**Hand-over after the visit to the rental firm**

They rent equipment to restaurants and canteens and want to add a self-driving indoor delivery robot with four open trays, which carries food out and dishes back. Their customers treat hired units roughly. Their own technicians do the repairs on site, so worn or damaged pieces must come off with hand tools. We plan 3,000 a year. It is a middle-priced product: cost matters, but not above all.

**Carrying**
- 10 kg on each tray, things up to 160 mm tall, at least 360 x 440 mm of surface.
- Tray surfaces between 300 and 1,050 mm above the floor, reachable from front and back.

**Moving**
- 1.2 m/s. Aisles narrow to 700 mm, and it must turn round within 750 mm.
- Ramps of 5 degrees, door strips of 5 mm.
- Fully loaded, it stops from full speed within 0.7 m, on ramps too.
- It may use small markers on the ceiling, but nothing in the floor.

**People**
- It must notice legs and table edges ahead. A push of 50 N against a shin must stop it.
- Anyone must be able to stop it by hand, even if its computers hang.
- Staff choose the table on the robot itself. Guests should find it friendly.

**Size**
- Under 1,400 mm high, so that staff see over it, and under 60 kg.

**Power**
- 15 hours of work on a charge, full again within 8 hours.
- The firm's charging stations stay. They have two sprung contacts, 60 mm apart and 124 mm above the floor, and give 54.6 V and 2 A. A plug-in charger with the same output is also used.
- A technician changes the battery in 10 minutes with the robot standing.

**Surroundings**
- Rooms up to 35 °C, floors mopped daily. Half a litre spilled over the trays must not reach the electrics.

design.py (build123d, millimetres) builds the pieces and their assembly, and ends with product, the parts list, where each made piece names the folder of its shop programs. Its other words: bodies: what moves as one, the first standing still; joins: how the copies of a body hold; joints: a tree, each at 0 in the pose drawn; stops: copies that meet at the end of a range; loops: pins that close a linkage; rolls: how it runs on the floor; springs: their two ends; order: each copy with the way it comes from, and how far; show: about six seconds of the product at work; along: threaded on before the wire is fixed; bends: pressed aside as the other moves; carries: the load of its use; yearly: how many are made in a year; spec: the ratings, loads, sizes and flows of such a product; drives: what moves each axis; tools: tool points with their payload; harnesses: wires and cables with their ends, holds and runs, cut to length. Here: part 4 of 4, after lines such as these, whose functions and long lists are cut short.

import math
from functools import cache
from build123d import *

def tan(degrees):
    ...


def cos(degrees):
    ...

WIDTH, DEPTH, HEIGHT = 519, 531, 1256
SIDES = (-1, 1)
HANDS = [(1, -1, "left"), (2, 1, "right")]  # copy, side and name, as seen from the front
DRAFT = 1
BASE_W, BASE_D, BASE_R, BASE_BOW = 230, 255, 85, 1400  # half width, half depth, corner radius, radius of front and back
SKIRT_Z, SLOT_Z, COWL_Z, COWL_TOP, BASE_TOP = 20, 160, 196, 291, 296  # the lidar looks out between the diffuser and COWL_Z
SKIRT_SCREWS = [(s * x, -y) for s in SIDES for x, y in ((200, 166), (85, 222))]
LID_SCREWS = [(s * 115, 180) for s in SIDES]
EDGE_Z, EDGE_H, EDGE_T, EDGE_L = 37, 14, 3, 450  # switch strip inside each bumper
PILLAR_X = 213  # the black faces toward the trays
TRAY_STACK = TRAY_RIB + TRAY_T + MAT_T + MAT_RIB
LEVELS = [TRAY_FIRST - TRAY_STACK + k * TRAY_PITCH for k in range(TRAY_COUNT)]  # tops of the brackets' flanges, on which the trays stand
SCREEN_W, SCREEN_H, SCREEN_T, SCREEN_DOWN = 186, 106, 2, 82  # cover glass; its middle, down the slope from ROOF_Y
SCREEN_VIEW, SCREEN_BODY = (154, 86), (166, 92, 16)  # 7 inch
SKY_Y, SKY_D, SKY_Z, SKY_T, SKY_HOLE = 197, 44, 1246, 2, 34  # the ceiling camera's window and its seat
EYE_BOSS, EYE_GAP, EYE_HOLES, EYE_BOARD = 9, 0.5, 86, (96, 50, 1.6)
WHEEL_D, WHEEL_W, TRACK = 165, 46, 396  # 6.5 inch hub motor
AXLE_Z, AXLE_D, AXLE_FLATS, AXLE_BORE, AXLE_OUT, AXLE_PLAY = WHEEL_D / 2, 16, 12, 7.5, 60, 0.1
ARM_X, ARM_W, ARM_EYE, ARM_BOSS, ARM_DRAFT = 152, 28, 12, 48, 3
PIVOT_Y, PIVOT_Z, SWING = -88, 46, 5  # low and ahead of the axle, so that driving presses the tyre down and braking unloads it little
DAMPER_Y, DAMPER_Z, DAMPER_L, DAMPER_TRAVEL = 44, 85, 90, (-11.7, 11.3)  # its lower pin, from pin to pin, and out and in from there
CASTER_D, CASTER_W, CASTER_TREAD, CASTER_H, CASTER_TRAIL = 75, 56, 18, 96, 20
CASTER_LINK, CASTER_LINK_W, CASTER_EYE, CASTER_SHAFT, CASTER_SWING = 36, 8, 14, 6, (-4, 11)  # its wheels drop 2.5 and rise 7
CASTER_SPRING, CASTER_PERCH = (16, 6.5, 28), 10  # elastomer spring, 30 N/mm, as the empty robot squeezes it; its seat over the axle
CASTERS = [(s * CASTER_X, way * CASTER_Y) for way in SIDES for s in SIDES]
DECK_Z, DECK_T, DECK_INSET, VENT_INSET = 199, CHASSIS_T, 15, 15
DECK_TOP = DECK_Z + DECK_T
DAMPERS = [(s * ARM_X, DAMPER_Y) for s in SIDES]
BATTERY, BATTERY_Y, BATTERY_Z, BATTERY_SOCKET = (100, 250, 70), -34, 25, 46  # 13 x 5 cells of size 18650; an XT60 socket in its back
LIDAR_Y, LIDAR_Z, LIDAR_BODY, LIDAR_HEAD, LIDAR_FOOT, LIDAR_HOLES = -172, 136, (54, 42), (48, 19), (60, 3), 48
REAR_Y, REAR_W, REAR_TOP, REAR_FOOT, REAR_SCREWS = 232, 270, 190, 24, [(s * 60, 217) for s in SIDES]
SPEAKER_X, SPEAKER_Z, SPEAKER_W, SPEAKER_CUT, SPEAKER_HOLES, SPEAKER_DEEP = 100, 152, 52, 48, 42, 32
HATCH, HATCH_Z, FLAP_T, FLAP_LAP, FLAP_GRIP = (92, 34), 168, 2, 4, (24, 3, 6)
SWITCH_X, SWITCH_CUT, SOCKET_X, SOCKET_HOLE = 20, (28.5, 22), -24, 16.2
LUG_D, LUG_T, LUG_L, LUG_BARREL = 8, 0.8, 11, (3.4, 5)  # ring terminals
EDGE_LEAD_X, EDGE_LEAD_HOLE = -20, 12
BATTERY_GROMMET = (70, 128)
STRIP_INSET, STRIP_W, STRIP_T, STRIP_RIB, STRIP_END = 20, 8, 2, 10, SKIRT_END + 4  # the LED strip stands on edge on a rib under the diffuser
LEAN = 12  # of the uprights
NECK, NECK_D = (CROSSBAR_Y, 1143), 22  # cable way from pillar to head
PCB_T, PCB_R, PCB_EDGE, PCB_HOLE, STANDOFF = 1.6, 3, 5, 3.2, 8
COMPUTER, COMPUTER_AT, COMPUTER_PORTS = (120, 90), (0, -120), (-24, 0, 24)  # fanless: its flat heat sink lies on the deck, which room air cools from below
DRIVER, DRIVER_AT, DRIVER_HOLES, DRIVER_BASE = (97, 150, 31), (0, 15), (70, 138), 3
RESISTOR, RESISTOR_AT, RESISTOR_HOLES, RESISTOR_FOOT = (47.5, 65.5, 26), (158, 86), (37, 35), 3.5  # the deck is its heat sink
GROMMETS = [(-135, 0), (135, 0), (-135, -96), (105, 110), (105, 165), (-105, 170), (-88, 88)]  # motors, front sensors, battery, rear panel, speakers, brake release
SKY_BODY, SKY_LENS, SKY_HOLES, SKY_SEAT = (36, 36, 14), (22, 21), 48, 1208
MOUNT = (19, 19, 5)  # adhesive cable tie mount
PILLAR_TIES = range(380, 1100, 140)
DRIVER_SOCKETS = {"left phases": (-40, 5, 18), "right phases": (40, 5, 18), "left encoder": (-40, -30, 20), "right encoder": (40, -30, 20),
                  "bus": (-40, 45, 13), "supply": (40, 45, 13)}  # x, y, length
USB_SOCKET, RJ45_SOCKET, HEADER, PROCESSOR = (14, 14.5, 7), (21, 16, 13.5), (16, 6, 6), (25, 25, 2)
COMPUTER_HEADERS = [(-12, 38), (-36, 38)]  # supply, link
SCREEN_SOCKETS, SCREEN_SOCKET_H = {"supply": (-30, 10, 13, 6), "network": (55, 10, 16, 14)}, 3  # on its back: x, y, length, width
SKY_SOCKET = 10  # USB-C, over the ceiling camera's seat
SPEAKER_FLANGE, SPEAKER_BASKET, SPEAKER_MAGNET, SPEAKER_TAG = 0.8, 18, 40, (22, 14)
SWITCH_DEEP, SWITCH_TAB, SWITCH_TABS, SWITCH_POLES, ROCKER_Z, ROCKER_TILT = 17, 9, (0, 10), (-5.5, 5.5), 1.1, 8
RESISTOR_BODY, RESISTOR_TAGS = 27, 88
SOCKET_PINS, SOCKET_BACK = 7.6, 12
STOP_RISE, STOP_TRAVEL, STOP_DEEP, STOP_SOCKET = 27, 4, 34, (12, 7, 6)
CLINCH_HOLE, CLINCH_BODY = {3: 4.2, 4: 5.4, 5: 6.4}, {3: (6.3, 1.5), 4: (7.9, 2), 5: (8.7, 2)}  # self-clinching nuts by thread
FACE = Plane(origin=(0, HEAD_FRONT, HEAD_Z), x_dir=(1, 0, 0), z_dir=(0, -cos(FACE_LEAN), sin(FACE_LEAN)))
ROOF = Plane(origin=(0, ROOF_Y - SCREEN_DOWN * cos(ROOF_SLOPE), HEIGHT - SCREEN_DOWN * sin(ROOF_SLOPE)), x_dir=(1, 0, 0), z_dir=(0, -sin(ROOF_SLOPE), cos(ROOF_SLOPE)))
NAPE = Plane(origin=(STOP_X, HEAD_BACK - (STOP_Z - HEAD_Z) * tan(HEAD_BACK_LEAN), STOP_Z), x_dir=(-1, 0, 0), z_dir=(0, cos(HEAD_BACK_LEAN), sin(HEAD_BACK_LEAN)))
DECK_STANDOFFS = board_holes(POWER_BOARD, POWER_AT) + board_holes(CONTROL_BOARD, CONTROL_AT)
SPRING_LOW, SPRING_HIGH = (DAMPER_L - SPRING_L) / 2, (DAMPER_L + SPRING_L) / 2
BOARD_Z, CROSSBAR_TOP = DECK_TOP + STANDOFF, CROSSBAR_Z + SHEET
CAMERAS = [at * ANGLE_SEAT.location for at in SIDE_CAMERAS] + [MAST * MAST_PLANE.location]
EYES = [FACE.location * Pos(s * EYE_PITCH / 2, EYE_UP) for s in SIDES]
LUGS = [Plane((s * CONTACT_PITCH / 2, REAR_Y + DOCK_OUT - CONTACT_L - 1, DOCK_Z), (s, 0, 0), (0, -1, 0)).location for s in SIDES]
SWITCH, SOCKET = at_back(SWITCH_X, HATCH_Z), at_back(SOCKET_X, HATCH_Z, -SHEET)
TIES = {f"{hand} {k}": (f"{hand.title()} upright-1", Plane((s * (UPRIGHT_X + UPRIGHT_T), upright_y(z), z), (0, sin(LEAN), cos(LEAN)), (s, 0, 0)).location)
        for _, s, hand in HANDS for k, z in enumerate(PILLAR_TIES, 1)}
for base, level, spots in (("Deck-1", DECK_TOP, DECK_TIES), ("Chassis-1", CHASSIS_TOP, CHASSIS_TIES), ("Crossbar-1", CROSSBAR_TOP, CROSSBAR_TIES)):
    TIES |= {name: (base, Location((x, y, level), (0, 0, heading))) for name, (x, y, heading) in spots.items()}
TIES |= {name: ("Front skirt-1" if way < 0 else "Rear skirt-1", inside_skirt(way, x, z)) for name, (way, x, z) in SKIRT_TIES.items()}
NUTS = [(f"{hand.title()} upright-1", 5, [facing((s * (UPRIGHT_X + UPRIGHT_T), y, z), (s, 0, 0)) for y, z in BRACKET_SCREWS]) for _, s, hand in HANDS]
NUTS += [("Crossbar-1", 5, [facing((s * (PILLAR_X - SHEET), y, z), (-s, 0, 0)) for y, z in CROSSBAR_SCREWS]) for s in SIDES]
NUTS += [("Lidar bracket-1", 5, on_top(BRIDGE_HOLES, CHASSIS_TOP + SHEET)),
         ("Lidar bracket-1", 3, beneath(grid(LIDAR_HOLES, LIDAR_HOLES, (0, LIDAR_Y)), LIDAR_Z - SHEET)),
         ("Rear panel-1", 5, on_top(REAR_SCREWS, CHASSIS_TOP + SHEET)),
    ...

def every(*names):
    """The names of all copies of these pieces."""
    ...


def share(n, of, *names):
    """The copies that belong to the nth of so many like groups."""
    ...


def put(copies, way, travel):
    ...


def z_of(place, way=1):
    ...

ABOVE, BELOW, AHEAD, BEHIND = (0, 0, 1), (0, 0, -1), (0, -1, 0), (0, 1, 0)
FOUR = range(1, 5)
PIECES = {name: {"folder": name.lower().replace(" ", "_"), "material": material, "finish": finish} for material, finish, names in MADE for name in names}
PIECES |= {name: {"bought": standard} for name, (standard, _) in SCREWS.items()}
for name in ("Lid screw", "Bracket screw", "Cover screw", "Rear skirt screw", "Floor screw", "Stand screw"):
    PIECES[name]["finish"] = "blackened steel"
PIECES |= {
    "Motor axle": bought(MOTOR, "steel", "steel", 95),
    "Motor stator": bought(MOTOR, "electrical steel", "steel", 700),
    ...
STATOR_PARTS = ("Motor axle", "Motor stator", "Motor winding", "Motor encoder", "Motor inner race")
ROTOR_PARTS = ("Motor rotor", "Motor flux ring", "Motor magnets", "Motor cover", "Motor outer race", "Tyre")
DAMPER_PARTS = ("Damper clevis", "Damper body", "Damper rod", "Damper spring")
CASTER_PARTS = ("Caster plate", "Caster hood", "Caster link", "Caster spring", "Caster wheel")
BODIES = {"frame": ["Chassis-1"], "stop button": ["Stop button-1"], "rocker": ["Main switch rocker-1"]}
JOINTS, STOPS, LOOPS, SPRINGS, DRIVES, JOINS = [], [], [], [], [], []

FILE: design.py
for n, s, hand in HANDS:
    BODIES[f"{hand} arm"] = share(n, 2, "Suspension arm", "Axle clamp", "Clamp screw", "Bush", "Damper pin", "Damper nut", *STATOR_PARTS)
    BODIES[f"{hand} damper"] = share(n, 2, "Damper body", "Damper spring")
    BODIES[f"{hand} damper rod"] = [f"Damper rod-{n}"]
    BODIES[f"{hand} wheel"] = share(n, 2, *ROTOR_PARTS)
    JOINTS += [{"name": f"{hand} suspension", "type": "hinge", "on": "frame", "moves": f"{hand} arm", "at": [s * ARM_X, PIVOT_Y, PIVOT_Z], "axis": [1, 0, 0],
                "range": [-SWING, SWING]},
               {"name": f"{hand} wheel", "type": "hinge", "on": f"{hand} arm", "moves": f"{hand} wheel", "at": [s * TRACK / 2, 0, AXLE_Z], "axis": [1, 0, 0]}]
    low, seat, cap, high = ([*DAMPERS[n - 1], DAMPER_Z + z] for z in (0, SPRING_LOW, SPRING_HIGH, DAMPER_L))
    JOINTS += [{"name": f"{hand} damper", "type": "hinge", "on": "frame", "moves": f"{hand} damper", "at": high, "axis": [1, 0, 0], "range": [-SWING, SWING]},
               {"name": f"{hand} damper rod", "type": "slide", "on": f"{hand} damper", "moves": f"{hand} damper rod", "at": low, "axis": [0, 0, 1], "range": list(DAMPER_TRAVEL)}]
    LOOPS.append({"between": [f"{hand} damper rod", f"{hand} arm"], "at": low, "axis": [1, 0, 0]})
    SPRINGS.append({"copy": f"Damper spring-{n}", "from": [f"{hand} damper", cap], "to": [f"{hand} damper rod", seat]})
    STOPS += [{"joint": f"{hand} suspension", "at": way * SWING, "between": share(n, 2, "Damper rod", "Damper body")} for way in SIDES]
    DRIVES.append({"joint": f"{hand} wheel", "by": [f"Motor stator-{n}", f"Motor rotor-{n}"], "rated": 5, "peak": 15, "speed": round(math.degrees(1200 / AXLE_Z)), "brake": False})
    JOINS += [[bush, f"Suspension arm-{n}", "press"] for bush in share(n, 2, "Bush")]  # sold oversize for an H7 bore, drawn as fitted
    JOINS += [[clip, f"Pivot pin-{n}", "snap"] for clip in share(n, 2, "Circlip")]
    JOINS += [[sleeve, f"{hand.title()} cover-1", "press"] for sleeve in share(n, 2, "Limiter")[:2]]  # the others slide in their slots
    JOINS += [[dowel, f"Pivot fork-{n}", "press"] for dowel in share(n, 2, "Fork dowel")]
    JOINS += [[dowel, f"Upright foot-{n}", "press"] for dowel in share(n, 2, "Sole dowel", "Upright dowel")]
    JOINS += [[f"Stud socket-{n}", "Chassis-1", "snap"], [f"Panel stud-{n}", f"Stud socket-{n}", "snap"]]
for n, (x, y) in zip(FOUR, CASTERS):
    BODIES[f"caster {n}"] = share(n, 4, "Caster hood", "Caster spring")
    BODIES[f"caster link {n}"] = [f"Caster link-{n}"]
    hub, seat, cap = ([x, y + CASTER_TRAIL, CASTER_D / 2 + z] for z in (0, CASTER_PERCH, CASTER_PERCH + CASTER_SPRING[2]))
    JOINTS += [{"name": f"caster swivel {n}", "type": "hinge", "on": "frame", "moves": f"caster {n}", "at": [x, y, CASTER_H], "axis": [0, 0, 1]},
               {"name": f"caster link {n}", "type": "hinge", "on": f"caster {n}", "moves": f"caster link {n}", "at": [x, y + CASTER_TRAIL - CASTER_LINK, CASTER_D / 2],
                "axis": [1, 0, 0], "range": list(CASTER_SWING)}]
    SPRINGS.append({"copy": f"Caster spring-{n}", "from": [f"caster {n}", cap], "to": [f"caster link {n}", seat]})
    for k in (2 * n - 1, 2 * n):
        BODIES[f"caster wheel {k}"] = [f"Caster wheel-{k}"]
        JOINTS.append({"name": f"caster wheel {k}", "type": "hinge", "on": f"caster link {n}", "moves": f"caster wheel {k}", "at": hub, "axis": [1, 0, 0]})
    JOINS += [[tube, f"Tray-{n}", "glue"] for tube in share(n, 4, "Tray tube")]  # taped; their ends bear on the brackets
    JOINS.append([f"Mat-{n}", f"Tray-{n}", "rests"])
JOINTS += [{"name": "stop button", "type": "slide", "on": "frame", "moves": "stop button", "at": list(NAPE.origin), "axis": list(-NAPE.z_dir), "range": [0, STOP_TRAVEL]},
           {"name": "main switch", "type": "hinge", "on": "frame", "moves": "rocker", "at": [SWITCH_X, REAR_Y + ROCKER_Z, HATCH_Z], "axis": [0, 0, 1], "range": [0, 2 * ROCKER_TILT]}]
TIE_BASES = [base for base, _ in TIES.values()]
JOINS += [[mount, base, "glue"] for mount, base in zip(every("Tie mount"), TIE_BASES)]
GROMMET_BASES = ["Chassis-1"] + ["Deck-1"] * len(GROMMETS)
INSERT_BASES = ["Front skirt-1"] * len(SKIRT_SCREWS) + ["Front cowl-1"] * len(LID_SCREWS) + ["Rear cowl-1"] * len(LID_SCREWS)
JOINS += [[grommet, base, "snap"] for grommet, base in zip(every("Grommet"), GROMMET_BASES)]
JOINS += [[insert, base, "press"] for insert, base in zip(every("Insert"), INSERT_BASES)]  # knurled, and melted in hot
for size in CLINCH_HOLE:
    JOINS += [[nut, base, "press"] for nut, base in zip(every(f"Clinch nut M{size}"), [base for base, m, places in NUTS if m == size for _ in places])]
JOINS += [[copy, "Front skirt-1", "glue"] for copy in ("Bumper-1", "Switch strip-1", "Light strip-1", "Light diffuser-1")]  # adhesive tape; the diffuser is cemented
JOINS += [[copy, "Front cowl-1", "glue"] for copy in every("Shoulder window", "Left filter", "Right filter")]
JOINS += [[copy, "Head shell-1", "glue"] for copy in every("Face window", "Ceiling window", "Warning label")]
JOINS.append(["Face mask-1", "Face window-1", "glue"])  # clear adhesive film
JOINS += [[copy, "Rear skirt-1", "glue"] for copy in ("Bumper-2", "Switch strip-2")]
JOINS += [["Lid gasket-1", "Base lid-1", "glue"], ["Screen seal-1", "Touchscreen-1", "glue"], ["Battery pad-1", "Battery trough-1", "glue"], ["Battery pad-2", "Battery gate-1", "glue"]]  # self-adhesive
JOINS += [["Hatch flap-1", "Rear skirt-1", "snap"], ["Main switch-1", "Rear panel-1", "snap"], ["Carton-1", "Mat-4", "rests"]]
JOINS.append(["Battery-1", "Battery trough-1", "rests"])  # squeezed end to end between its pads, 1 under the chassis
JOINS += [["Computer heat sink-1", "Computer-1", "glue"], ["Touchscreen panel-1", "Touchscreen-1", "glue"]]  # bonded by their makers
JOINS += [[standoff, "Crossbar-1", "press"] for standoff in every("Clinch standoff")]


def set_in(base, *names):
    """The copies of these pieces that are joined to one copy."""
    return [copy for copy, other, _ in JOINS if other == base and copy.rsplit("-", 1)[0] in names]


def with_nuts(base):
    """The first steps of a group: a sheet piece, and its nuts pressed in."""
    nuts = {size: iter(set_in(base, f"Clinch nut M{size}")) for size in CLINCH_HOLE}
    return [{"put": [base]}] + [put([next(nuts[size]) for _ in places], z_of(places[0]), 8) for sheet, size, places in NUTS if sheet == base]


def with_caster(n):
    """A caster and its screws; the two over its wheels come in from the side."""
    screws = share(n, 4, "Caster screw")
    return [put(share(n, 4, *CASTER_PARTS), BELOW, 100), put(screws[::2], BELOW, 100),
            *[{"put": [screws[2 + s]], "path": [[0, 0, -9], [s * 20, 0, 0], [0, 0, -90]]} for s in SIDES]]


# Chassis, casters and suspension
ORDER = [{"put": ["Chassis-1"]}, put(set_in("Chassis-1", "Grommet", "Tie mount"), ABOVE, 15)]
for n, s, hand in HANDS:
    ORDER += [put(f"Stud socket-{n}", (s, 0, 0), 15), *with_caster(n), *with_caster(n + 2),
              {"group": f"{hand} fork", "steps": [{"put": [f"Pivot fork-{n}"]}, put(share(n, 2, "Fork dowel"), ABOVE, 15)]},
              put(f"@{hand} fork", BELOW, 100), put(share(n, 2, "Fork screw"), BELOW, 100),
              {"group": f"{hand} drive", "steps": [{"put": [f"Suspension arm-{n}"]}, *[put(bush, (k, 0, 0), 15) for k, bush in zip(SIDES, share(n, 2, "Bush"))],
                                                   put(share(n, 2, *DAMPER_PARTS), ABOVE, 30), put(f"Damper pin-{n}", (s, 0, 0), 45), put(f"Damper nut-{n}", (-s, 0, 0), 15),
                                                   put(share(n, 2, *STATOR_PARTS, *ROTOR_PARTS), (s, 0, 0), 40), put(f"Axle clamp-{n}", BELOW, 90), put(share(n, 2, "Clamp screw"), BELOW, 90)]},
              put(f"@{hand} drive", BELOW, 200), put(f"Pivot pin-{n}", (-s, 0, 0), 55), *[put(clip, (k, 0, 0), 10) for k, clip in zip(SIDES, share(n, 2, "Circlip"))],
              put(f"Side sill-{n}", (s, 0, 0), 15), put(share(n, 2, "Sill screw"), (s, 0, 0), 20)]
ORDER += [{"group": "trough", "steps": [*with_nuts("Battery trough-1"), put("Battery pad-1", ABOVE, 80)]}, put("@trough", BELOW, 100), put(every("Trough screw"), BELOW, 100),
          put(every("Post"), ABOVE, 110), put(share(1, 2, "Post screw"), BELOW, 100)]
# The rear panel is wired on the bench, its contact screws go in last through their lugs, and its harness is tied down on the open chassis
ORDER += [{"group": "dock", "steps": [{"put": ["Dock block-1"]}, put(every("Dock contact"), BEHIND, 35)]},
          {"group": "rear panel", "steps": [*with_nuts("Rear panel-1"), put("@dock", BEHIND, 20), put(every("Dock screw"), AHEAD, 40), put(every("Main switch", "Main switch rocker"), BEHIND, 60),
                                            put("Charging socket-1", AHEAD, 40), put("Charging socket nut-1", BEHIND, 30), put(every("Speaker"), BEHIND, 60), put(every("Speaker screw"), BEHIND, 35),
                                            put(every("Contact washer"), AHEAD, 40), put(every("Contact lug"), AHEAD, 40), put(every("Contact screw"), AHEAD, 40)]},
          put("@rear panel", BEHIND, 70), put(share(2, 2, "Chassis screw"), BELOW, 100)]
# Deck and its electrics
ORDER += [{"group": f"{hand} foot", "steps": [{"put": [f"Upright foot-{n}"]}, put(share(n, 2, "Sole dowel"), BELOW, 15), put(share(n, 2, "Upright dowel"), (s, 0, 0), 15)]} for n, s, hand in HANDS]
ORDER += [{"group": "deck", "steps": [{"put": ["Deck-1"]}, *[put(f"@{hand} foot", ABOVE, 20) for _, _, hand in HANDS], put(every("Foot bolt"), BELOW, 25),
                                      put(every("Stop post"), BELOW, 20), put(every("Stop post screw"), ABOVE, 100), put(every("Travel stop"), BELOW, 20),
                                      put(every("Standoff") + set_in("Deck-1", "Grommet", "Tie mount"), ABOVE, 15)]},
          put("@deck", ABOVE, 90), put(share(2, 2, "Post screw") + every("Clevis screw"), ABOVE, 100),
          put(every("Servo driver", "Brake resistor"), ABOVE, 90), put(every("Driver screw", "Resistor screw"), ABOVE, 90),
          put(every("Power board", "Control board"), ABOVE, 90), put(every("Computer", "Computer heat sink"), ABOVE, 90),  # the heat sink is bedded on the deck in thermal paste
          put(every("Board screw")[:len(DECK_STANDOFFS)] + every("Computer screw"), ABOVE, 90)]
# The lidar slides in under the deck and is screwed from below
ORDER += [{"group": "lidar", "steps": [*with_nuts("Lidar bracket-1"), put("Lidar-1", ABOVE, 20), put(every("Lidar screw"), ABOVE, 70)]}, {"put": ["@lidar"], "path": [[0, 0, 1], [0, -130, 0]]},
          put(share(1, 2, "Chassis screw"), BELOW, 100)]
for n, bracket in enumerate(every("Camera angle", "Camera mast"), 1):
    ORDER += [{"group": f"camera {n}", "steps": [{"put": [bracket]}, put(f"Depth camera-{n}", z_of(CAMERAS[n - 1]), 20), put(share(n, 3, "Camera screw"), z_of(CAMERAS[n - 1], -1), 35)]},
              put(f"@camera {n}", ABOVE, 90)]
ORDER.append(put(every("Angle screw"), ABOVE, 90))
# Frame: each pillar gets its cover and the trays' sides on the bench, and then goes onto the dowels of its foot
for n, s, hand in HANDS:
    upright, cover = f"{hand.title()} upright-1", f"{hand.title()} cover-1"
    ORDER += [{"group": f"{hand} cover", "steps": [{"put": [cover]}, put(share(n, 2, "Limiter"), (-s, 0, 0), 10)]},
              {"group": f"{hand} pillar", "steps": [*with_nuts(upright), put(set_in(upright, "Tie mount"), (s, 0, 0), 30), put(f"@{hand} cover", (-s, 0, 0), 45),
                                                    put(every(f"{hand.title()} bracket"), (-s, 0, 0), 20), put(share(n, 2, "Bracket screw"), (-s, 0, 0), 45)]},
              put(f"@{hand} pillar", (s, 0, 0), 60), put(share(n, 2, "Upright bolt"), (s, 0, 0), 45)]
ORDER += [{"group": "crossbar", "steps": [*with_nuts("Crossbar-1"), put(set_in("Crossbar-1", "Clinch standoff", "Tie mount"), ABOVE, 30)]},
          put("@crossbar", ABOVE, 60), *[put(share(n, 2, "Crossbar screw"), (s, 0, 0), 45) for n, s, _ in HANDS],
          put("Head floor-1", BELOW, 130), put(every("Floor screw"), BELOW, 20), put("Head board-1", ABOVE, 110), put(every("Board screw")[len(DECK_STANDOFFS):], ABOVE, 110),
          {"group": "ceiling camera", "steps": [*with_nuts("Camera stand-1"), put("Ceiling camera-1", ABOVE, 20), put(every("Ceiling screw"), ABOVE, 50)]},
          put("@ceiling camera", ABOVE, 120), put(every("Stand screw"), BELOW, 20)]
# Head
ORDER += [{"group": "face", "steps": [{"put": ["Face window-1"]}, put("Face mask-1", -FACE.z_dir, 20),
                                      *[put(share(n, 2, "Eye display", "Eye carrier"), -FACE.z_dir, 20) for n in (1, 2)], put(every("Eye screw"), -FACE.z_dir, 20)]},
          {"group": "touchscreen", "steps": [{"put": ["Screen seal-1"]}, put(every("Touchscreen", "Touchscreen panel"), ROOF.z_dir, 30)]},
          {"group": "head", "steps": [{"put": ["Head shell-1"]}, put(every("Stop switch", "Stop button"), NAPE.z_dir, 20), put("Stop nut-1", -NAPE.z_dir, 15), put("Stop contacts-1", -NAPE.z_dir, 15),
                                      put("@touchscreen", ROOF.z_dir, 30),
                                      put(every("Screen strap"), -ROOF.z_dir, 20), put(every("Screen screw"), -ROOF.z_dir, 30), put("Warning label-1", ROOF.z_dir, 10), put("Ceiling window-1", ABOVE, 20), put("@face", FACE.z_dir, 30)]},
          put("@head", ABOVE, 130), put(every("Head screw"), BELOW, 135)]
# The battery slides in from behind, as it does in service
ORDER += [put("Battery-1", BEHIND, 430), {"group": "gate", "steps": [{"put": ["Battery gate-1"]}, put("Battery pad-2", AHEAD, 10)]},
          put("@gate", BEHIND, 180), put(every("Gate screw"), BEHIND, 180)]
# Shells: skirts and cowls slide on and off while the frame stands. Each skirt is wired on the bench, and plugged in while it stands 150 off
ORDER += [{"group": "front skirt", "steps": [{"put": ["Front skirt-1"]}, put(set_in("Front skirt-1", "Insert"), BELOW, 100), put(set_in("Front skirt-1", "Tie mount"), BELOW, 130),
                                             put("Switch strip-1", AHEAD, 90), put("Bumper-1", AHEAD, 100), put("Light strip-1", ABOVE, 30), put("Light diffuser-1", ABOVE, 30)]},
          put("@front skirt", AHEAD, 150), put(every("Skirt screw"), BELOW, 100),
          {"group": "rear skirt", "steps": [{"put": ["Rear skirt-1"]}, put(set_in("Rear skirt-1", "Tie mount"), AHEAD, 120),
                                            put("Switch strip-2", BEHIND, 90), put("Bumper-2", BEHIND, 100), put("Hatch flap-1", BEHIND, 30)]},
          put("@rear skirt", BEHIND, 150), put(every("Rear skirt screw"), BEHIND, 45)]
for n, s, hand in HANDS:
    ORDER += [{"group": f"{hand} panel", "steps": [{"put": [f"{hand.title()} panel-1"]}, put(f"Panel stud-{n}", (-s, 0, 0), 20)]},
              put(f"@{hand} panel", (s, 0, 0), 50), put(share(n, 2, "Cover screw"), (-s, 0, 0), 45), put(share(n, 2, "Upper panel screw", "Lower panel screw"), (s, 0, 0), 45)]
ORDER += [{"group": "front cowl", "steps": [{"put": ["Front cowl-1"]}, put(set_in("Front cowl-1", "Insert"), ABOVE, 15), put(every("Shoulder window", "Left filter", "Right filter"), BEHIND, 15)]},
          {"group": "rear cowl", "steps": [{"put": ["Rear cowl-1"]}, put(set_in("Rear cowl-1", "Insert"), ABOVE, 15)]},
          put("@front cowl", AHEAD, 130), put("@rear cowl", BEHIND, 130), put(every("Cowl screw"), ABOVE, 110),
          {"group": "lid", "steps": [{"put": ["Base lid-1"]}, put("Lid gasket-1", BELOW, 15)]},
          {"put": ["@lid"], "path": [[0, 0, 15], [0, -500, 0]]}, put(every("Lid screw"), ABOVE, 20)]
# From the lowest up, each tray slides in over its two sides and is screwed down on them
for n in FOUR:
    ORDER += [{"group": f"tray {n}", "steps": [{"put": [f"Tray-{n}"]}, put(share(n, 4, "Tray tube"), BELOW, 20)]},
              {"put": [f"@tray {n}"], "path": [[0, 0, 2], [0, -530, 0]]}, put(share(n, 4, "Tray screw"), ABOVE, 40), {"put": [f"Mat-{n}"], "path": [[0, 0, 25], [0, -530, 0]]}]
ORDER.append(put("Carton-1", ABOVE, 60))


# ---------------------------------------------------------------- wiring
# Rails
#   48 V   battery (39 to 54.6 V) > 10 A fuse > main switch > power board; 6 A without end, 13 A for seconds
#   DRIVE  48 V through two FETs and relay on the power board > servo driver, 5 A (Drive supply); the controller reads it back (BUS).
#          It is precharged through a FET of its own, a PTC fuse and 33 ohm, only while the controller asks for it (PRECHARGE) and the stop button is out
#   12 V   power board, 3 A > computer (Computer loom); 2 A fuse > control board (Board link) > light strip, relay coil, head board and touchscreen
#   5 V    power board, 0.7 A and 1.4 A at full volume > control board and amplifier; the computer's USB ports feed lidar and cameras; the driver feeds the encoders
#   3.3 V  control board, 0.1 A; head board, 0.25 A with both eyes
#   Charge 54.6 V 2 A from socket or dock contacts > diodes > 4 A fuse > battery (Rear panel)
# Loads and inputs
#   Hub motors, Hall sensors, encoders: one channel of the servo driver each (Left motor, Right motor); they brake electrically
#   Servo driver: CAN from the control board (CAN)
#   Stop button: one contact tells the controller; the other (COIL) works without software: it opens the driver's quick-stop input, which brakes at 1.2 m/s2,
#     turns the FETs off and discharges the driver after 1.7 s, and at 2.4 s drops the relay without current (Stop lead, Left pillar, CAN, Board link)
#     On release the relay closes after 0.3 s, and the FETs are set free after 1 s
#   Brake resistor: 1 ohm, 100 W, on the deck; the relay's back contact puts it across the driver (Brake lead) through the main switch's second pole (Rear panel),
#     so that the robot rolls freely when it is switched off
#   Switch strips: analogue inputs of the control board; 2.1 V is free, 0 V touched and 3.3 V a broken lead, which stops the robot too (Front, Rear panel)
#   Light strip: FET on the control board (Front)
#   Speakers: amplifier on the control board (Rear panel)
#   Lidar, three depth cameras: USB (their own leads); ceiling camera: USB, touchscreen: Ethernet (Right pillar)

def end(on, by, at, out, row=None, **more):
    return {"on": on, "by": by, "at": list(at), "out": list(out), **({"row": list(row)} if row else {}), **more}


def end_at(on, by, place, way=1, **more):
    """An end whose wires leave along a place's Z."""
    return end(on, by, place.position, z_of(place, way), list(place.x_axis.direction), **more)


def tabs(on, by, place, points):
    """Single terminals on the back of a unit."""
    pins = {str(k): (place * Pos(point)).position for k, point in enumerate(points, 1)}
    return end(on, by, sum(pins.values(), Vector()) / len(pins), z_of(place, -1), pins={k: list(point) for k, point in pins.items()})


def plug(board, ref, **more):
    return {"board": f"{board} board-1", "ref": ref, **more}


def inline(pins, at, out, mates):
    return {"by": f"JST SM {pins}", "at": at, "out": list(out), "row": list(ABOVE), "mates": mates}


def driver_plug(name, by):
    x, y, _ = DRIVER_SOCKETS[name]
    return end("Servo driver-1", by, (DRIVER_AT[0] + x, DRIVER_AT[1] + y, DECK_TOP + DRIVER[2]), ABOVE, BEHIND)


def port(side, k, by="USB-A"):
    high = (RJ45_SOCKET if by == "RJ45" else USB_SOCKET)[2]
    return end("Computer-1", by, (COMPUTER_AT[0] + side * COMPUTER[0] / 2, COMPUTER_AT[1] + COMPUTER_PORTS[k], BOARD_Z + PCB_T + high / 2), (side, 0, 0), BEHIND)


def header(k, by):
    return end_at("Computer-1", by, Pos(*COMPUTER_AT, BOARD_Z) * Pos(*COMPUTER_HEADERS[k], PCB_T + HEADER[2]))

def screen_plug(name, by):
    return end_at("Touchscreen-1", by, ROOF.location * Pos(*SCREEN_SOCKETS[name][:2], -SCREEN_T - SCREEN_BODY[2] - SCREEN_SOCKET_H), -1)


def ties(bundle, *names, **more):
    """Cable ties on these mounts, round a bundle of that diameter."""
    return {name: {"tie": f"Tie mount-{list(TIES).index(name) + 1}", "at": list((TIES[name][1] * Pos(0, 0, MOUNT[2] + bundle / 2)).position),
                   "along": list(TIES[name][1].x_axis.direction), **more} for name in names}


def through(k, way):
    """Two points that lead a run up (1) or down (-1) through a grommet of the deck."""
    return [[*GROMMETS[k], DECK_Z + z] for z in (-10, 10)[::way]]


def straight_through(a, b, *wires):
    """Wires from pin to like pin: net, size and colour, amps."""
    return [[net, f"{a}.{k}", f"{b}.{k}", *rest] for k, (net, *rest) in enumerate(wires, 1)]


def usb(a, b):
    return {"kind": "USB cable", "d": 3.5, "from": a, "to": b, "amps": 0.4}


def harness(name, after, ends, runs, holds=None, **conductors):
    return {"name": name, "after": after, "ends": ends, "holds": holds or {}, "runs": runs, **conductors}


def up_the_pillar(hand):
    """The ties in an upright, with the free lengths between them."""
    step = round(PILLAR_TIES.step / cos(LEAN) + 1)
    return [word for k in range(len(PILLAR_TIES)) for word in (step, f"{hand} {k + 1}")][1:]


PANEL_ON, DECK_DONE, HEAD_OPEN = "Chassis screw-3", "Angle screw-1", "Stand screw-1"
EDGE_PLUG, STRIP_PLUG, REAR_PLUG = [-106, -208, 130], [-118, -208, 130], [178, 204, 128]  # each comes out with its skirt, on a loop of the base's harness
EDGE_BACK = BASE_D + (SLOT_Z - EDGE_Z) * tan(DRAFT) - 0.2  # where a switch strip's lead leaves it
PHASES = [("U", "yellow"), ("V", "green"), ("W", "blue")]
FEEDBACK = [("5V", "red"), ("0V", "black"), ("A", "white"), ("B", "grey"), ("HU", "yellow"), ("HV", "green"), ("HW", "blue")]
HARNESSES = []
for n, s, hand in HANDS:
    tie = f"{hand} motor"
    HARNESSES.append(harness(
        tie.capitalize(), DECK_DONE,
        {"motor": end(f"Motor axle-{n}", "lead", (s * (TRACK / 2 - AXLE_OUT), 0, AXLE_Z), (-s, 0, 0), BEHIND, pitch=0.5),
         "phases": driver_plug(f"{hand} phases", "MR30"), "encoder": driver_plug(f"{hand} encoder", "JST PH 7")},
        [{"via": ["motor", 195, [s * 108, 0, 110], [s * 128, 0, 160], *through(n - 1, 1), tie], "cover": "braid"},
         [tie, 105, [s * 68, 14, 250], [s * 50, 20, 262], "phases"], [tie, 95, [s * 68, -10, 240], [s * 50, -15, 252], "encoder"]], ties(6.5, tie),
        wires=[[f"{hand} {net}", f"motor.{k}", f"phases.{k}", f"AWG18 silicone {colour}", 6] for k, (net, colour) in enumerate(PHASES, 1)]
        + [[f"{hand} {net}", f"motor.{k + 3}", f"encoder.{k}", f"AWG28 flex {colour}", 0.05] for k, (net, colour) in enumerate(FEEDBACK, 1)]))
    HARNESSES.append(harness(f"{hand.title()} camera", DECK_DONE, {"camera": end_at(f"Depth camera-{n}", "lead", CAMERAS[n - 1], -1), "port": port(s, 0)},
                             [["camera", 95, [s * 108, -176, 217], "port"]], cables=[usb("camera", "port")]))
HARNESSES += [
    harness("Battery lead", DECK_DONE,
            {"pack": end("Battery-1", "XT60", (0, BATTERY_Y + BATTERY[1] / 2, BATTERY_Z + BATTERY_SOCKET), BEHIND, (1, 0, 0), after="Gate screw-1"), "board": plug("Power", "J1")},
            [["pack", 175, [22, 140, 70], [60, 142, 74], [*BATTERY_GROMMET, CASTER_H], [70, 112, 114], "battery", 270, [76, 58, 130], [100, 98, 165], *through(3, 1), [88, 120, 268], "board"]], ties(7.3, "battery"),
            wires=straight_through("pack", "board", ("GND", "AWG14 silicone black", 6), ("BAT", "AWG14 silicone red", 6))),
    harness("Drive supply", DECK_DONE, {"board": plug("Power", "J3"), "driver": driver_plug("supply", "XT30")}, [["board", 100, [43, 90, 270], "driver"]],
            wires=straight_through("board", "driver", ("GND", "AWG16 silicone black", 5), ("DRIVE", "AWG16 silicone red", 5))),
    harness("Brake lead", DECK_DONE,
            {"board": plug("Power", "J6", keyed="label"),
             **{name: end("Brake resistor-1", "solder", (RESISTOR_AT[0] - 1.5, RESISTOR_AT[1] + s * (RESISTOR_TAGS / 2 - 2), DECK_TOP + RESISTOR[2] / 2), (-1, 0, 0))
                for s, name in zip(SIDES, ("front tag", "rear tag"))}},
            [["board", 125, [30, 108, 245], [66, 98, 218], "brake"], ["brake", 75, [122, 62, 214], "front tag"], ["brake", 85, [126, 108, 216], "rear tag"]], ties(4, "brake"),
            wires=[["BRAKE", "board.1", "front tag.1", "AWG18 silicone blue", 7], ["LOAD", "board.2", "rear tag.1", "AWG18 silicone violet", 7]]),
    harness("CAN", DECK_DONE, {"board": plug("Control", "J2", keyed="green housing"), "driver": driver_plug("bus", "JST XH 4")}, [{"via": ["board", 120, [-78, 64, 262], "driver"], "cover": "twisted"}],
            wires=straight_through("board", "driver", ("CAN_L", "AWG26 green"), ("CAN_H", "AWG26 yellow"), ("GND", "AWG26 black"), ("COIL", "AWG26 orange"))),
    harness("Board link", DECK_DONE, {"power": plug("Power", "J4"), "control": plug("Control", "J1")}, [["power", 105, [-92, 132, 258], "control"]],
            wires=straight_through("power", "control", ("+12V", "AWG22 yellow", 0.7), ("+5V", "AWG22 red", 0.7), ("GND", "AWG22 black", 0.7), ("GND", "AWG22 black", 0.7),
                                   ("ENABLE", "AWG26 white"), ("COIL", "AWG22 orange", 0.04), ("GAUGE", "AWG26 blue"), ("CHARGE", "AWG26 green"), ("BUS", "AWG26 violet"),
                                   ("PRECHARGE", "AWG26 grey"))),
    harness("Computer loom", DECK_DONE, {"power": plug("Power", "J5"), "control": plug("Control", "J3"), "supply": header(0, "JST XH 2"), "link": header(1, "JST PH 4")},
            [["power", 120, [-68, 105, 240], "loom 1", 71, "loom 2", 115, [-60, -70, 228], [-28, -72, 246], "supply"],
             ["control", 100, [-115, 50, 238], [-82, 52, 218], "loom 1"], ["loom 2", 95, [-66, -74, 222], [-48, -82, 238], "link"]], ties(3.6, "loom 1", "loom 2"),
            wires=straight_through("power", "supply", ("MAIN12", "AWG22 yellow", 1.5), ("GND", "AWG22 black", 1.5))
            + straight_through("control", "link", ("AUDIO", "AWG26 white"), ("GND", "AWG26 black"), ("UP", "AWG26 green"), ("DOWN", "AWG26 blue"))),
    harness("Shoulder camera", DECK_DONE, {"camera": end_at("Depth camera-3", "lead", CAMERAS[2], -1), "port": port(-1, 1)},
            [["camera", 100, [-12, -186, 230], "mast", 175, [-112, -178, 234], [-134, -146, 230], [-112, -121, 218], "port"]], ties(3.5, "mast"), cables=[usb("camera", "port")]),
    harness("Lidar lead", DECK_DONE, {"lidar": end("Lidar-1", "lead", (0, LIDAR_Y + LIDAR_BODY[0] / 2, LIDAR_Z + 12), BEHIND), "port": port(-1, 2)},
            [["lidar", 255, [-35, -105, 150], [-115, -98, 164], [-138, -98, 196], [-115, -97, 218], "port"]], cables=[usb("lidar", "port")]),
    harness("Front", DECK_DONE,
            {"board": plug("Control", "J4"), "strip": inline(3, STRIP_PLUG, BEHIND, "Light lead.plug"), "edge": inline(2, EDGE_PLUG, BEHIND, "Bumper lead.plug")},
            [{"via": ["board", 120, [-153, 32, 238], [-155, -10, 216], "front", 200, [-138, -86, 212], [-134, -96, 190], [-135, -130, 116], "front loop",
                      205, [-148, -216, 112], [-176, -198, 122], [-168, -152, 134], [-130, -140, 134], "split"], "cover": "braid"}, ["split", 36, "edge"], ["split", 36, "strip"]],
            ties(3.6, "front", "front loop") | {"split": {"at": [-112, -162, 130], "along": list(AHEAD)}},
            wires=[["BUMPER", "board.2", "edge.1", "AWG26 white"], ["GND", "board.3", "edge.2", "AWG26 black"],
                   ["LAMP", "board.4", "strip.1", "AWG24 black", 0.2], ["+12V", "board.5", "strip.2", "AWG24 brown", 0.2]]),
    harness("Bumper lead", "Switch strip-1",
            {"strip": end("Switch strip-1", "lead", (EDGE_LEAD_X, -EDGE_BACK, EDGE_Z), BEHIND, (1, 0, 0), pitch=2), "plug": inline(2, EDGE_PLUG, AHEAD, "Front.edge")},
            [{"via": ["strip", 135, [-22, -248, 55], [-36, -249, 105], "front edge"], "cover": "braid"}, ["front edge", 42, "plug"]], ties(2.4, "front edge"),
            wires=straight_through("strip", "plug", ("BUMPER", "AWG26 white"), ("GND", "AWG26 black"))),
    harness("Light lead", "Light strip-1",
            {"strip": end("Light strip-1", "lead", (STRIP_INSET - STRIP_T / 2 - BASE_W, -STRIP_END, SLOT_Z + STRIP_RIB / 2), BEHIND, ABOVE, pitch=3),
             "plug": inline(3, STRIP_PLUG, AHEAD, "Front.strip")},
            [["strip", 180, [-213, -137, 156], [-219, -165, 146], [-203, -214, 136], "front lamp", 40, "plug"]], ties(2.8, "front lamp"),
            wires=straight_through("strip", "plug", ("LAMP", "AWG24 black", 0.2), ("+12V", "AWG24 brown", 0.2))),
    harness("Rear bumper lead", "Switch strip-2",
            {"strip": end("Switch strip-2", "lead", (-EDGE_LEAD_X, EDGE_BACK, EDGE_Z), AHEAD, (1, 0, 0), pitch=2), "plug": inline(2, REAR_PLUG, BEHIND, "Rear panel.edge")},
            [{"via": ["strip", 115, [22, 248, 55], [48, 248, 100], "rear edge"], "cover": "braid"}, ["rear edge", 77, "rear plug", 50, "plug"]], ties(2.4, "rear edge", "rear plug"),
            wires=straight_through("strip", "plug", ("REAR", "AWG26 green"), ("GND", "AWG26 black"))),
    harness("Rear panel", "Contact lug-1",
            {"power": plug("Power", "J2", after=DECK_DONE), "release": plug("Power", "J7", keyed="label", after=DECK_DONE), "sound": plug("Control", "J5", after=DECK_DONE),
             "edge": inline(2, REAR_PLUG, AHEAD, "Rear bumper lead.plug"),
             **{name: tabs("Main switch-1", "spade 6.3", SWITCH, [(x, y, -SWITCH_DEEP - SWITCH_TAB) for x in SWITCH_TABS]) for name, y in zip(("switch", "second pole"), SWITCH_POLES)},
             "socket": tabs("Charging socket-1", "solder", SOCKET, [(s * SOCKET_PINS / 2, 0, -SOCKET_BACK) for s in SIDES]),
             **{f"{hand} dock": end(f"Contact washer-{n}", "ring M4", (LUGS[n - 1] * Pos(LUG_L, 0, LUG_BARREL[0] / 2)).position, (s, 0, 0), AHEAD, drawn=f"Contact lug-{n}") for n, s, hand in HANDS},
             **{f"{hand} speaker": end(f"Speaker-{n}", "solder", (s * (SPEAKER_X - SPEAKER_TAG[0]), REAR_Y - SPEAKER_TAG[1], SPEAKER_Z), (-s, 0, 0), ABOVE, pitch=8) for n, s, hand in HANDS}},
            [{"via": ["power", 235, [82, 180, 258], *through(4, -1), [100, 160, 130], "rear right", 126, "rear left", 245, [-100, 164, 130], *through(5, 1), [-135, 155, 250], "sound"], "cover": "braid"},
             {"via": ["rear left", 285, [-88, 140, 125], *through(6, 1), [-45, 108, 262], "release"], "cover": "braid"},
             {"via": ["rear right", 82, [98, 172, 109], "rear loop", 230, [180, 186, 108], [204, 158, 116], [170, 132, 128], [150, 152, 136], [174, 172, 130], "edge"], "cover": "braid"},
             ["rear right", 100, [24, 162, 132], "switch"], ["rear left", 135, [-8, 158, 150], "second pole"], ["rear right", 140, [-10, 180, 145], "socket"],
             ["rear right", 105, [38, 182, 112], [58, 212, 120], "right dock"], ["rear right", 170, [-20, 184, 110], [-58, 212, 120], "left dock"],
             *[{"via": [f"rear {hand}", 110, [s * 42, 180, 130], [s * 56, 212, 150], f"{hand} speaker"], "cover": "twisted"} for _, s, hand in HANDS]],
            ties(7.2, "rear right", after=PANEL_ON) | ties(5.6, "rear left", after=PANEL_ON) | ties(3, "rear loop", after=PANEL_ON),
            wires=[["FUSED", "power.6", "switch.1", "AWG16 silicone red", 6], ["+48V", "power.4", "switch.2", "AWG16 silicone orange", 6],
                   ["LOAD", "release.1", "second pole.1", "AWG18 silicone violet", 7], ["GND", "release.2", "second pole.2", "AWG18 silicone black", 7],
                   ["PLUG", "power.1", "socket.1", "AWG20 brown", 2], ["GND", "power.5", "socket.2", "AWG20 black", 2],
                   ["DOCK", "power.2", "right dock.1", "AWG20 red", 2], ["GND", "power.3", "left dock.1", "AWG20 black", 2],
                   ["L-", "sound.1", "left speaker.1", "AWG26 grey", 0.5], ["L+", "sound.2", "left speaker.2", "AWG26 white", 0.5],
                   ["R+", "sound.3", "right speaker.2", "AWG26 violet", 0.5], ["R-", "sound.4", "right speaker.1", "AWG26 blue", 0.5],
                   ["REAR", "sound.5", "edge.1", "AWG26 green"], ["GND", "sound.6", "edge.2", "AWG26 black"]]),
    harness("Left pillar", HEAD_OPEN, {"base": plug("Control", "J6", keyed="red housing"), "head": plug("Head", "J1", keyed="red housing")},
            [{"via": ["base", 85, [-168, 36, 240], [-168, 22, 218], "left foot", 209, [-228, 22, 224], [-242, 12, 265], [-240, -10, 315], *up_the_pillar("left"),
                      125, [-229, 146, 1122], [-PILLAR_X, *NECK], "left neck", 42, "head"], "cover": "braid"}],
            ties(4.4, "left foot", "left neck", *up_the_pillar("left")[::2]),
            wires=straight_through("base", "head", ("+12V", "AWG22 yellow", 0.6), ("GND", "AWG22 black", 0.6), ("COIL", "AWG22 orange", 0.04), ("STOP", "AWG26 white"))),
    harness("Right pillar", HEAD_OPEN,
            {"network": port(1, 2, "RJ45"), "usb": port(1, 1), "screen": screen_plug("network", "RJ45"),
             "camera": end("Ceiling camera-1", "USB-C", (SKY_BODY[0] / 2, SKY_Y, SKY_SEAT + SKY_SOCKET), (1, 0, 0), BEHIND)},
            [["network", 75, "right foot"],
             {"via": ["right foot", 265, [212, -112, 226], [242, -88, 268], [241, -52, 310], *up_the_pillar("right"), 160, [235, 144, 1110], [PILLAR_X, *NECK], "right neck"], "cover": "braid"},
             ["right neck", 300, [95, 140, 1145], [100, 85, 1165], [150, 90, 1185], [110, 128, 1165], [65, 142, 1160], "screen"],
             ["usb", 70, "right foot"], ["right neck", 150, [88, 178, 1180], "camera"]],
            ties(7.9, "right foot", "right neck", *up_the_pillar("right")[::2]),
            cables=[{"kind": "Cat6 slim patch cable", "d": 3.8, "from": "network", "to": "screen"}, usb("usb", "camera")]),
    # The leads into the head's shell have loops: it is plugged while tipped up on its face
    harness("Stop lead", HEAD_OPEN, {"board": plug("Head", "J2", keyed="yellow housing"), "button": end_at("Stop contacts-1", "JST PA 4", NAPE.location * Pos(0, 0, -STOP_DEEP), -1)},
            [{"via": ["board", 300, [-114, 186, 1174], [-135, 208, 1155], [-170, 198, 1145], [-170, 165, 1160], [-135, 142, 1188], [-95, 148, 1205], "button"], "cover": "braid"}],
            wires=straight_through("board", "button", ("+12V", "AWG22 yellow", 0.04), ("COIL", "AWG22 orange", 0.04), ("STOP", "AWG22 white"), ("GND", "AWG22 black"))),
    harness("Screen lead", HEAD_OPEN, {"board": plug("Head", "J3", keyed="white housing"), "screen": screen_plug("supply", "JST XH 4")},
            [{"via": ["board", 300, [-45, 158, 1175], [15, 155, 1165], [30, 115, 1175], [-10, 80, 1180], [-50, 105, 1185], [-36, 132, 1182], "screen"], "cover": "braid"}],
            wires=straight_through("board", "screen", ("+12V", "AWG22 yellow", 0.45), ("GND", "AWG22 black", 0.45), ("UP", "AWG26 green"), ("DOWN", "AWG26 blue"))),
]
EYE_RUNS = [["board", 220, [-120, 120, 1168], [-172, 110, 1160], [-165, 76, 1156], [-105, 76, 1158], "display"],
            ["board", 125, [-62, 112, 1172], [-25, 94, 1144], "eye", 220, [60, 105, 1142], [125, 100, 1142], [122, 72, 1152], [84, 70, 1155], "display"]]
for (n, _, hand), run in zip(HANDS, EYE_RUNS):
    nets = zip(("+3V3", "GND", f"SELECT_{hand[0].upper()}", "WAKE", "COMMAND", "SCK", "MOSI"), ("red", "black", "white", "grey", "blue", "yellow", "green"))
    HARNESSES.append(harness(f"{hand.title()} eye", HEAD_OPEN,
                             {"board": plug("Head", f"J{n + 3}", keyed="label"), "display": end_at(f"Eye carrier-{n}", "JST PH 7", EYES[n - 1] * Pos(0, 0, -EYE_BOSS - PCB_T - HEADER[2]), -1, keyed="label")},
                             [{"via": run, "cover": "tape"}], ties(3.2, *TIES.keys() & set(map(str, run))), wires=straight_through("board", "display", *[(net, f"AWG28 {colour}", 0.1) for net, colour in nets])))

TRAY_LOAD = 10  # kg
product = {
    "name": "Four-tray delivery robot",
    "yearly": 3000,
    "pieces": PIECES,
    "bodies": BODIES,
    "joins": JOINS,
    "joints": JOINTS,
    "stops": STOPS,
    "loops": LOOPS,
    "springs": SPRINGS,
    "bends": [share(n, 2, "Travel stop", "Suspension arm") for n, _, _ in HANDS],
    "drives": DRIVES,
    "rolls": {"along": list(AHEAD), "wheels": [[f"{hand} wheel", f"Tyre-{n}"] for n, _, hand in HANDS] + [[f"caster wheel {k}", wheel] for k, wheel in enumerate(every("Caster wheel"), 1)]},
    "tools": [{"on": f"Tray-{n}", "at": [0, 0, z + TRAY_STACK], "payload_kg": TRAY_LOAD} for n, z in zip(FOUR, LEVELS)],
    "carries": [{"on": [f"Tray-{n}"], "newtons": 10 * TRAY_LOAD} for n in FOUR],
    "harnesses": HARNESSES,
    "order": ORDER,
    "show": [{"move": {"roll": 300}, "seconds": 1.1, "steady": True},
             *[{"move": {"roll": roll, **{f"{hand} suspension": lift for _, _, hand in HANDS}}, "seconds": 0.15, "steady": True} for roll, lift in ((340, 3), (380, 0))],
             {"move": {"roll": 700}, "seconds": 1.2, "steady": True},
             {"light": True, "seconds": 1},
             {"move": {"roll": 600, **{f"caster swivel {n}": 180 for n in FOUR}}, "seconds": 1},
             {"move": {"roll": 0}, "seconds": 1.5}],
    "spec": {"size": [WIDTH, DEPTH, HEIGHT], "grams": 55000, "volts": 48, "watts": 40, "run_hours": 15},
}
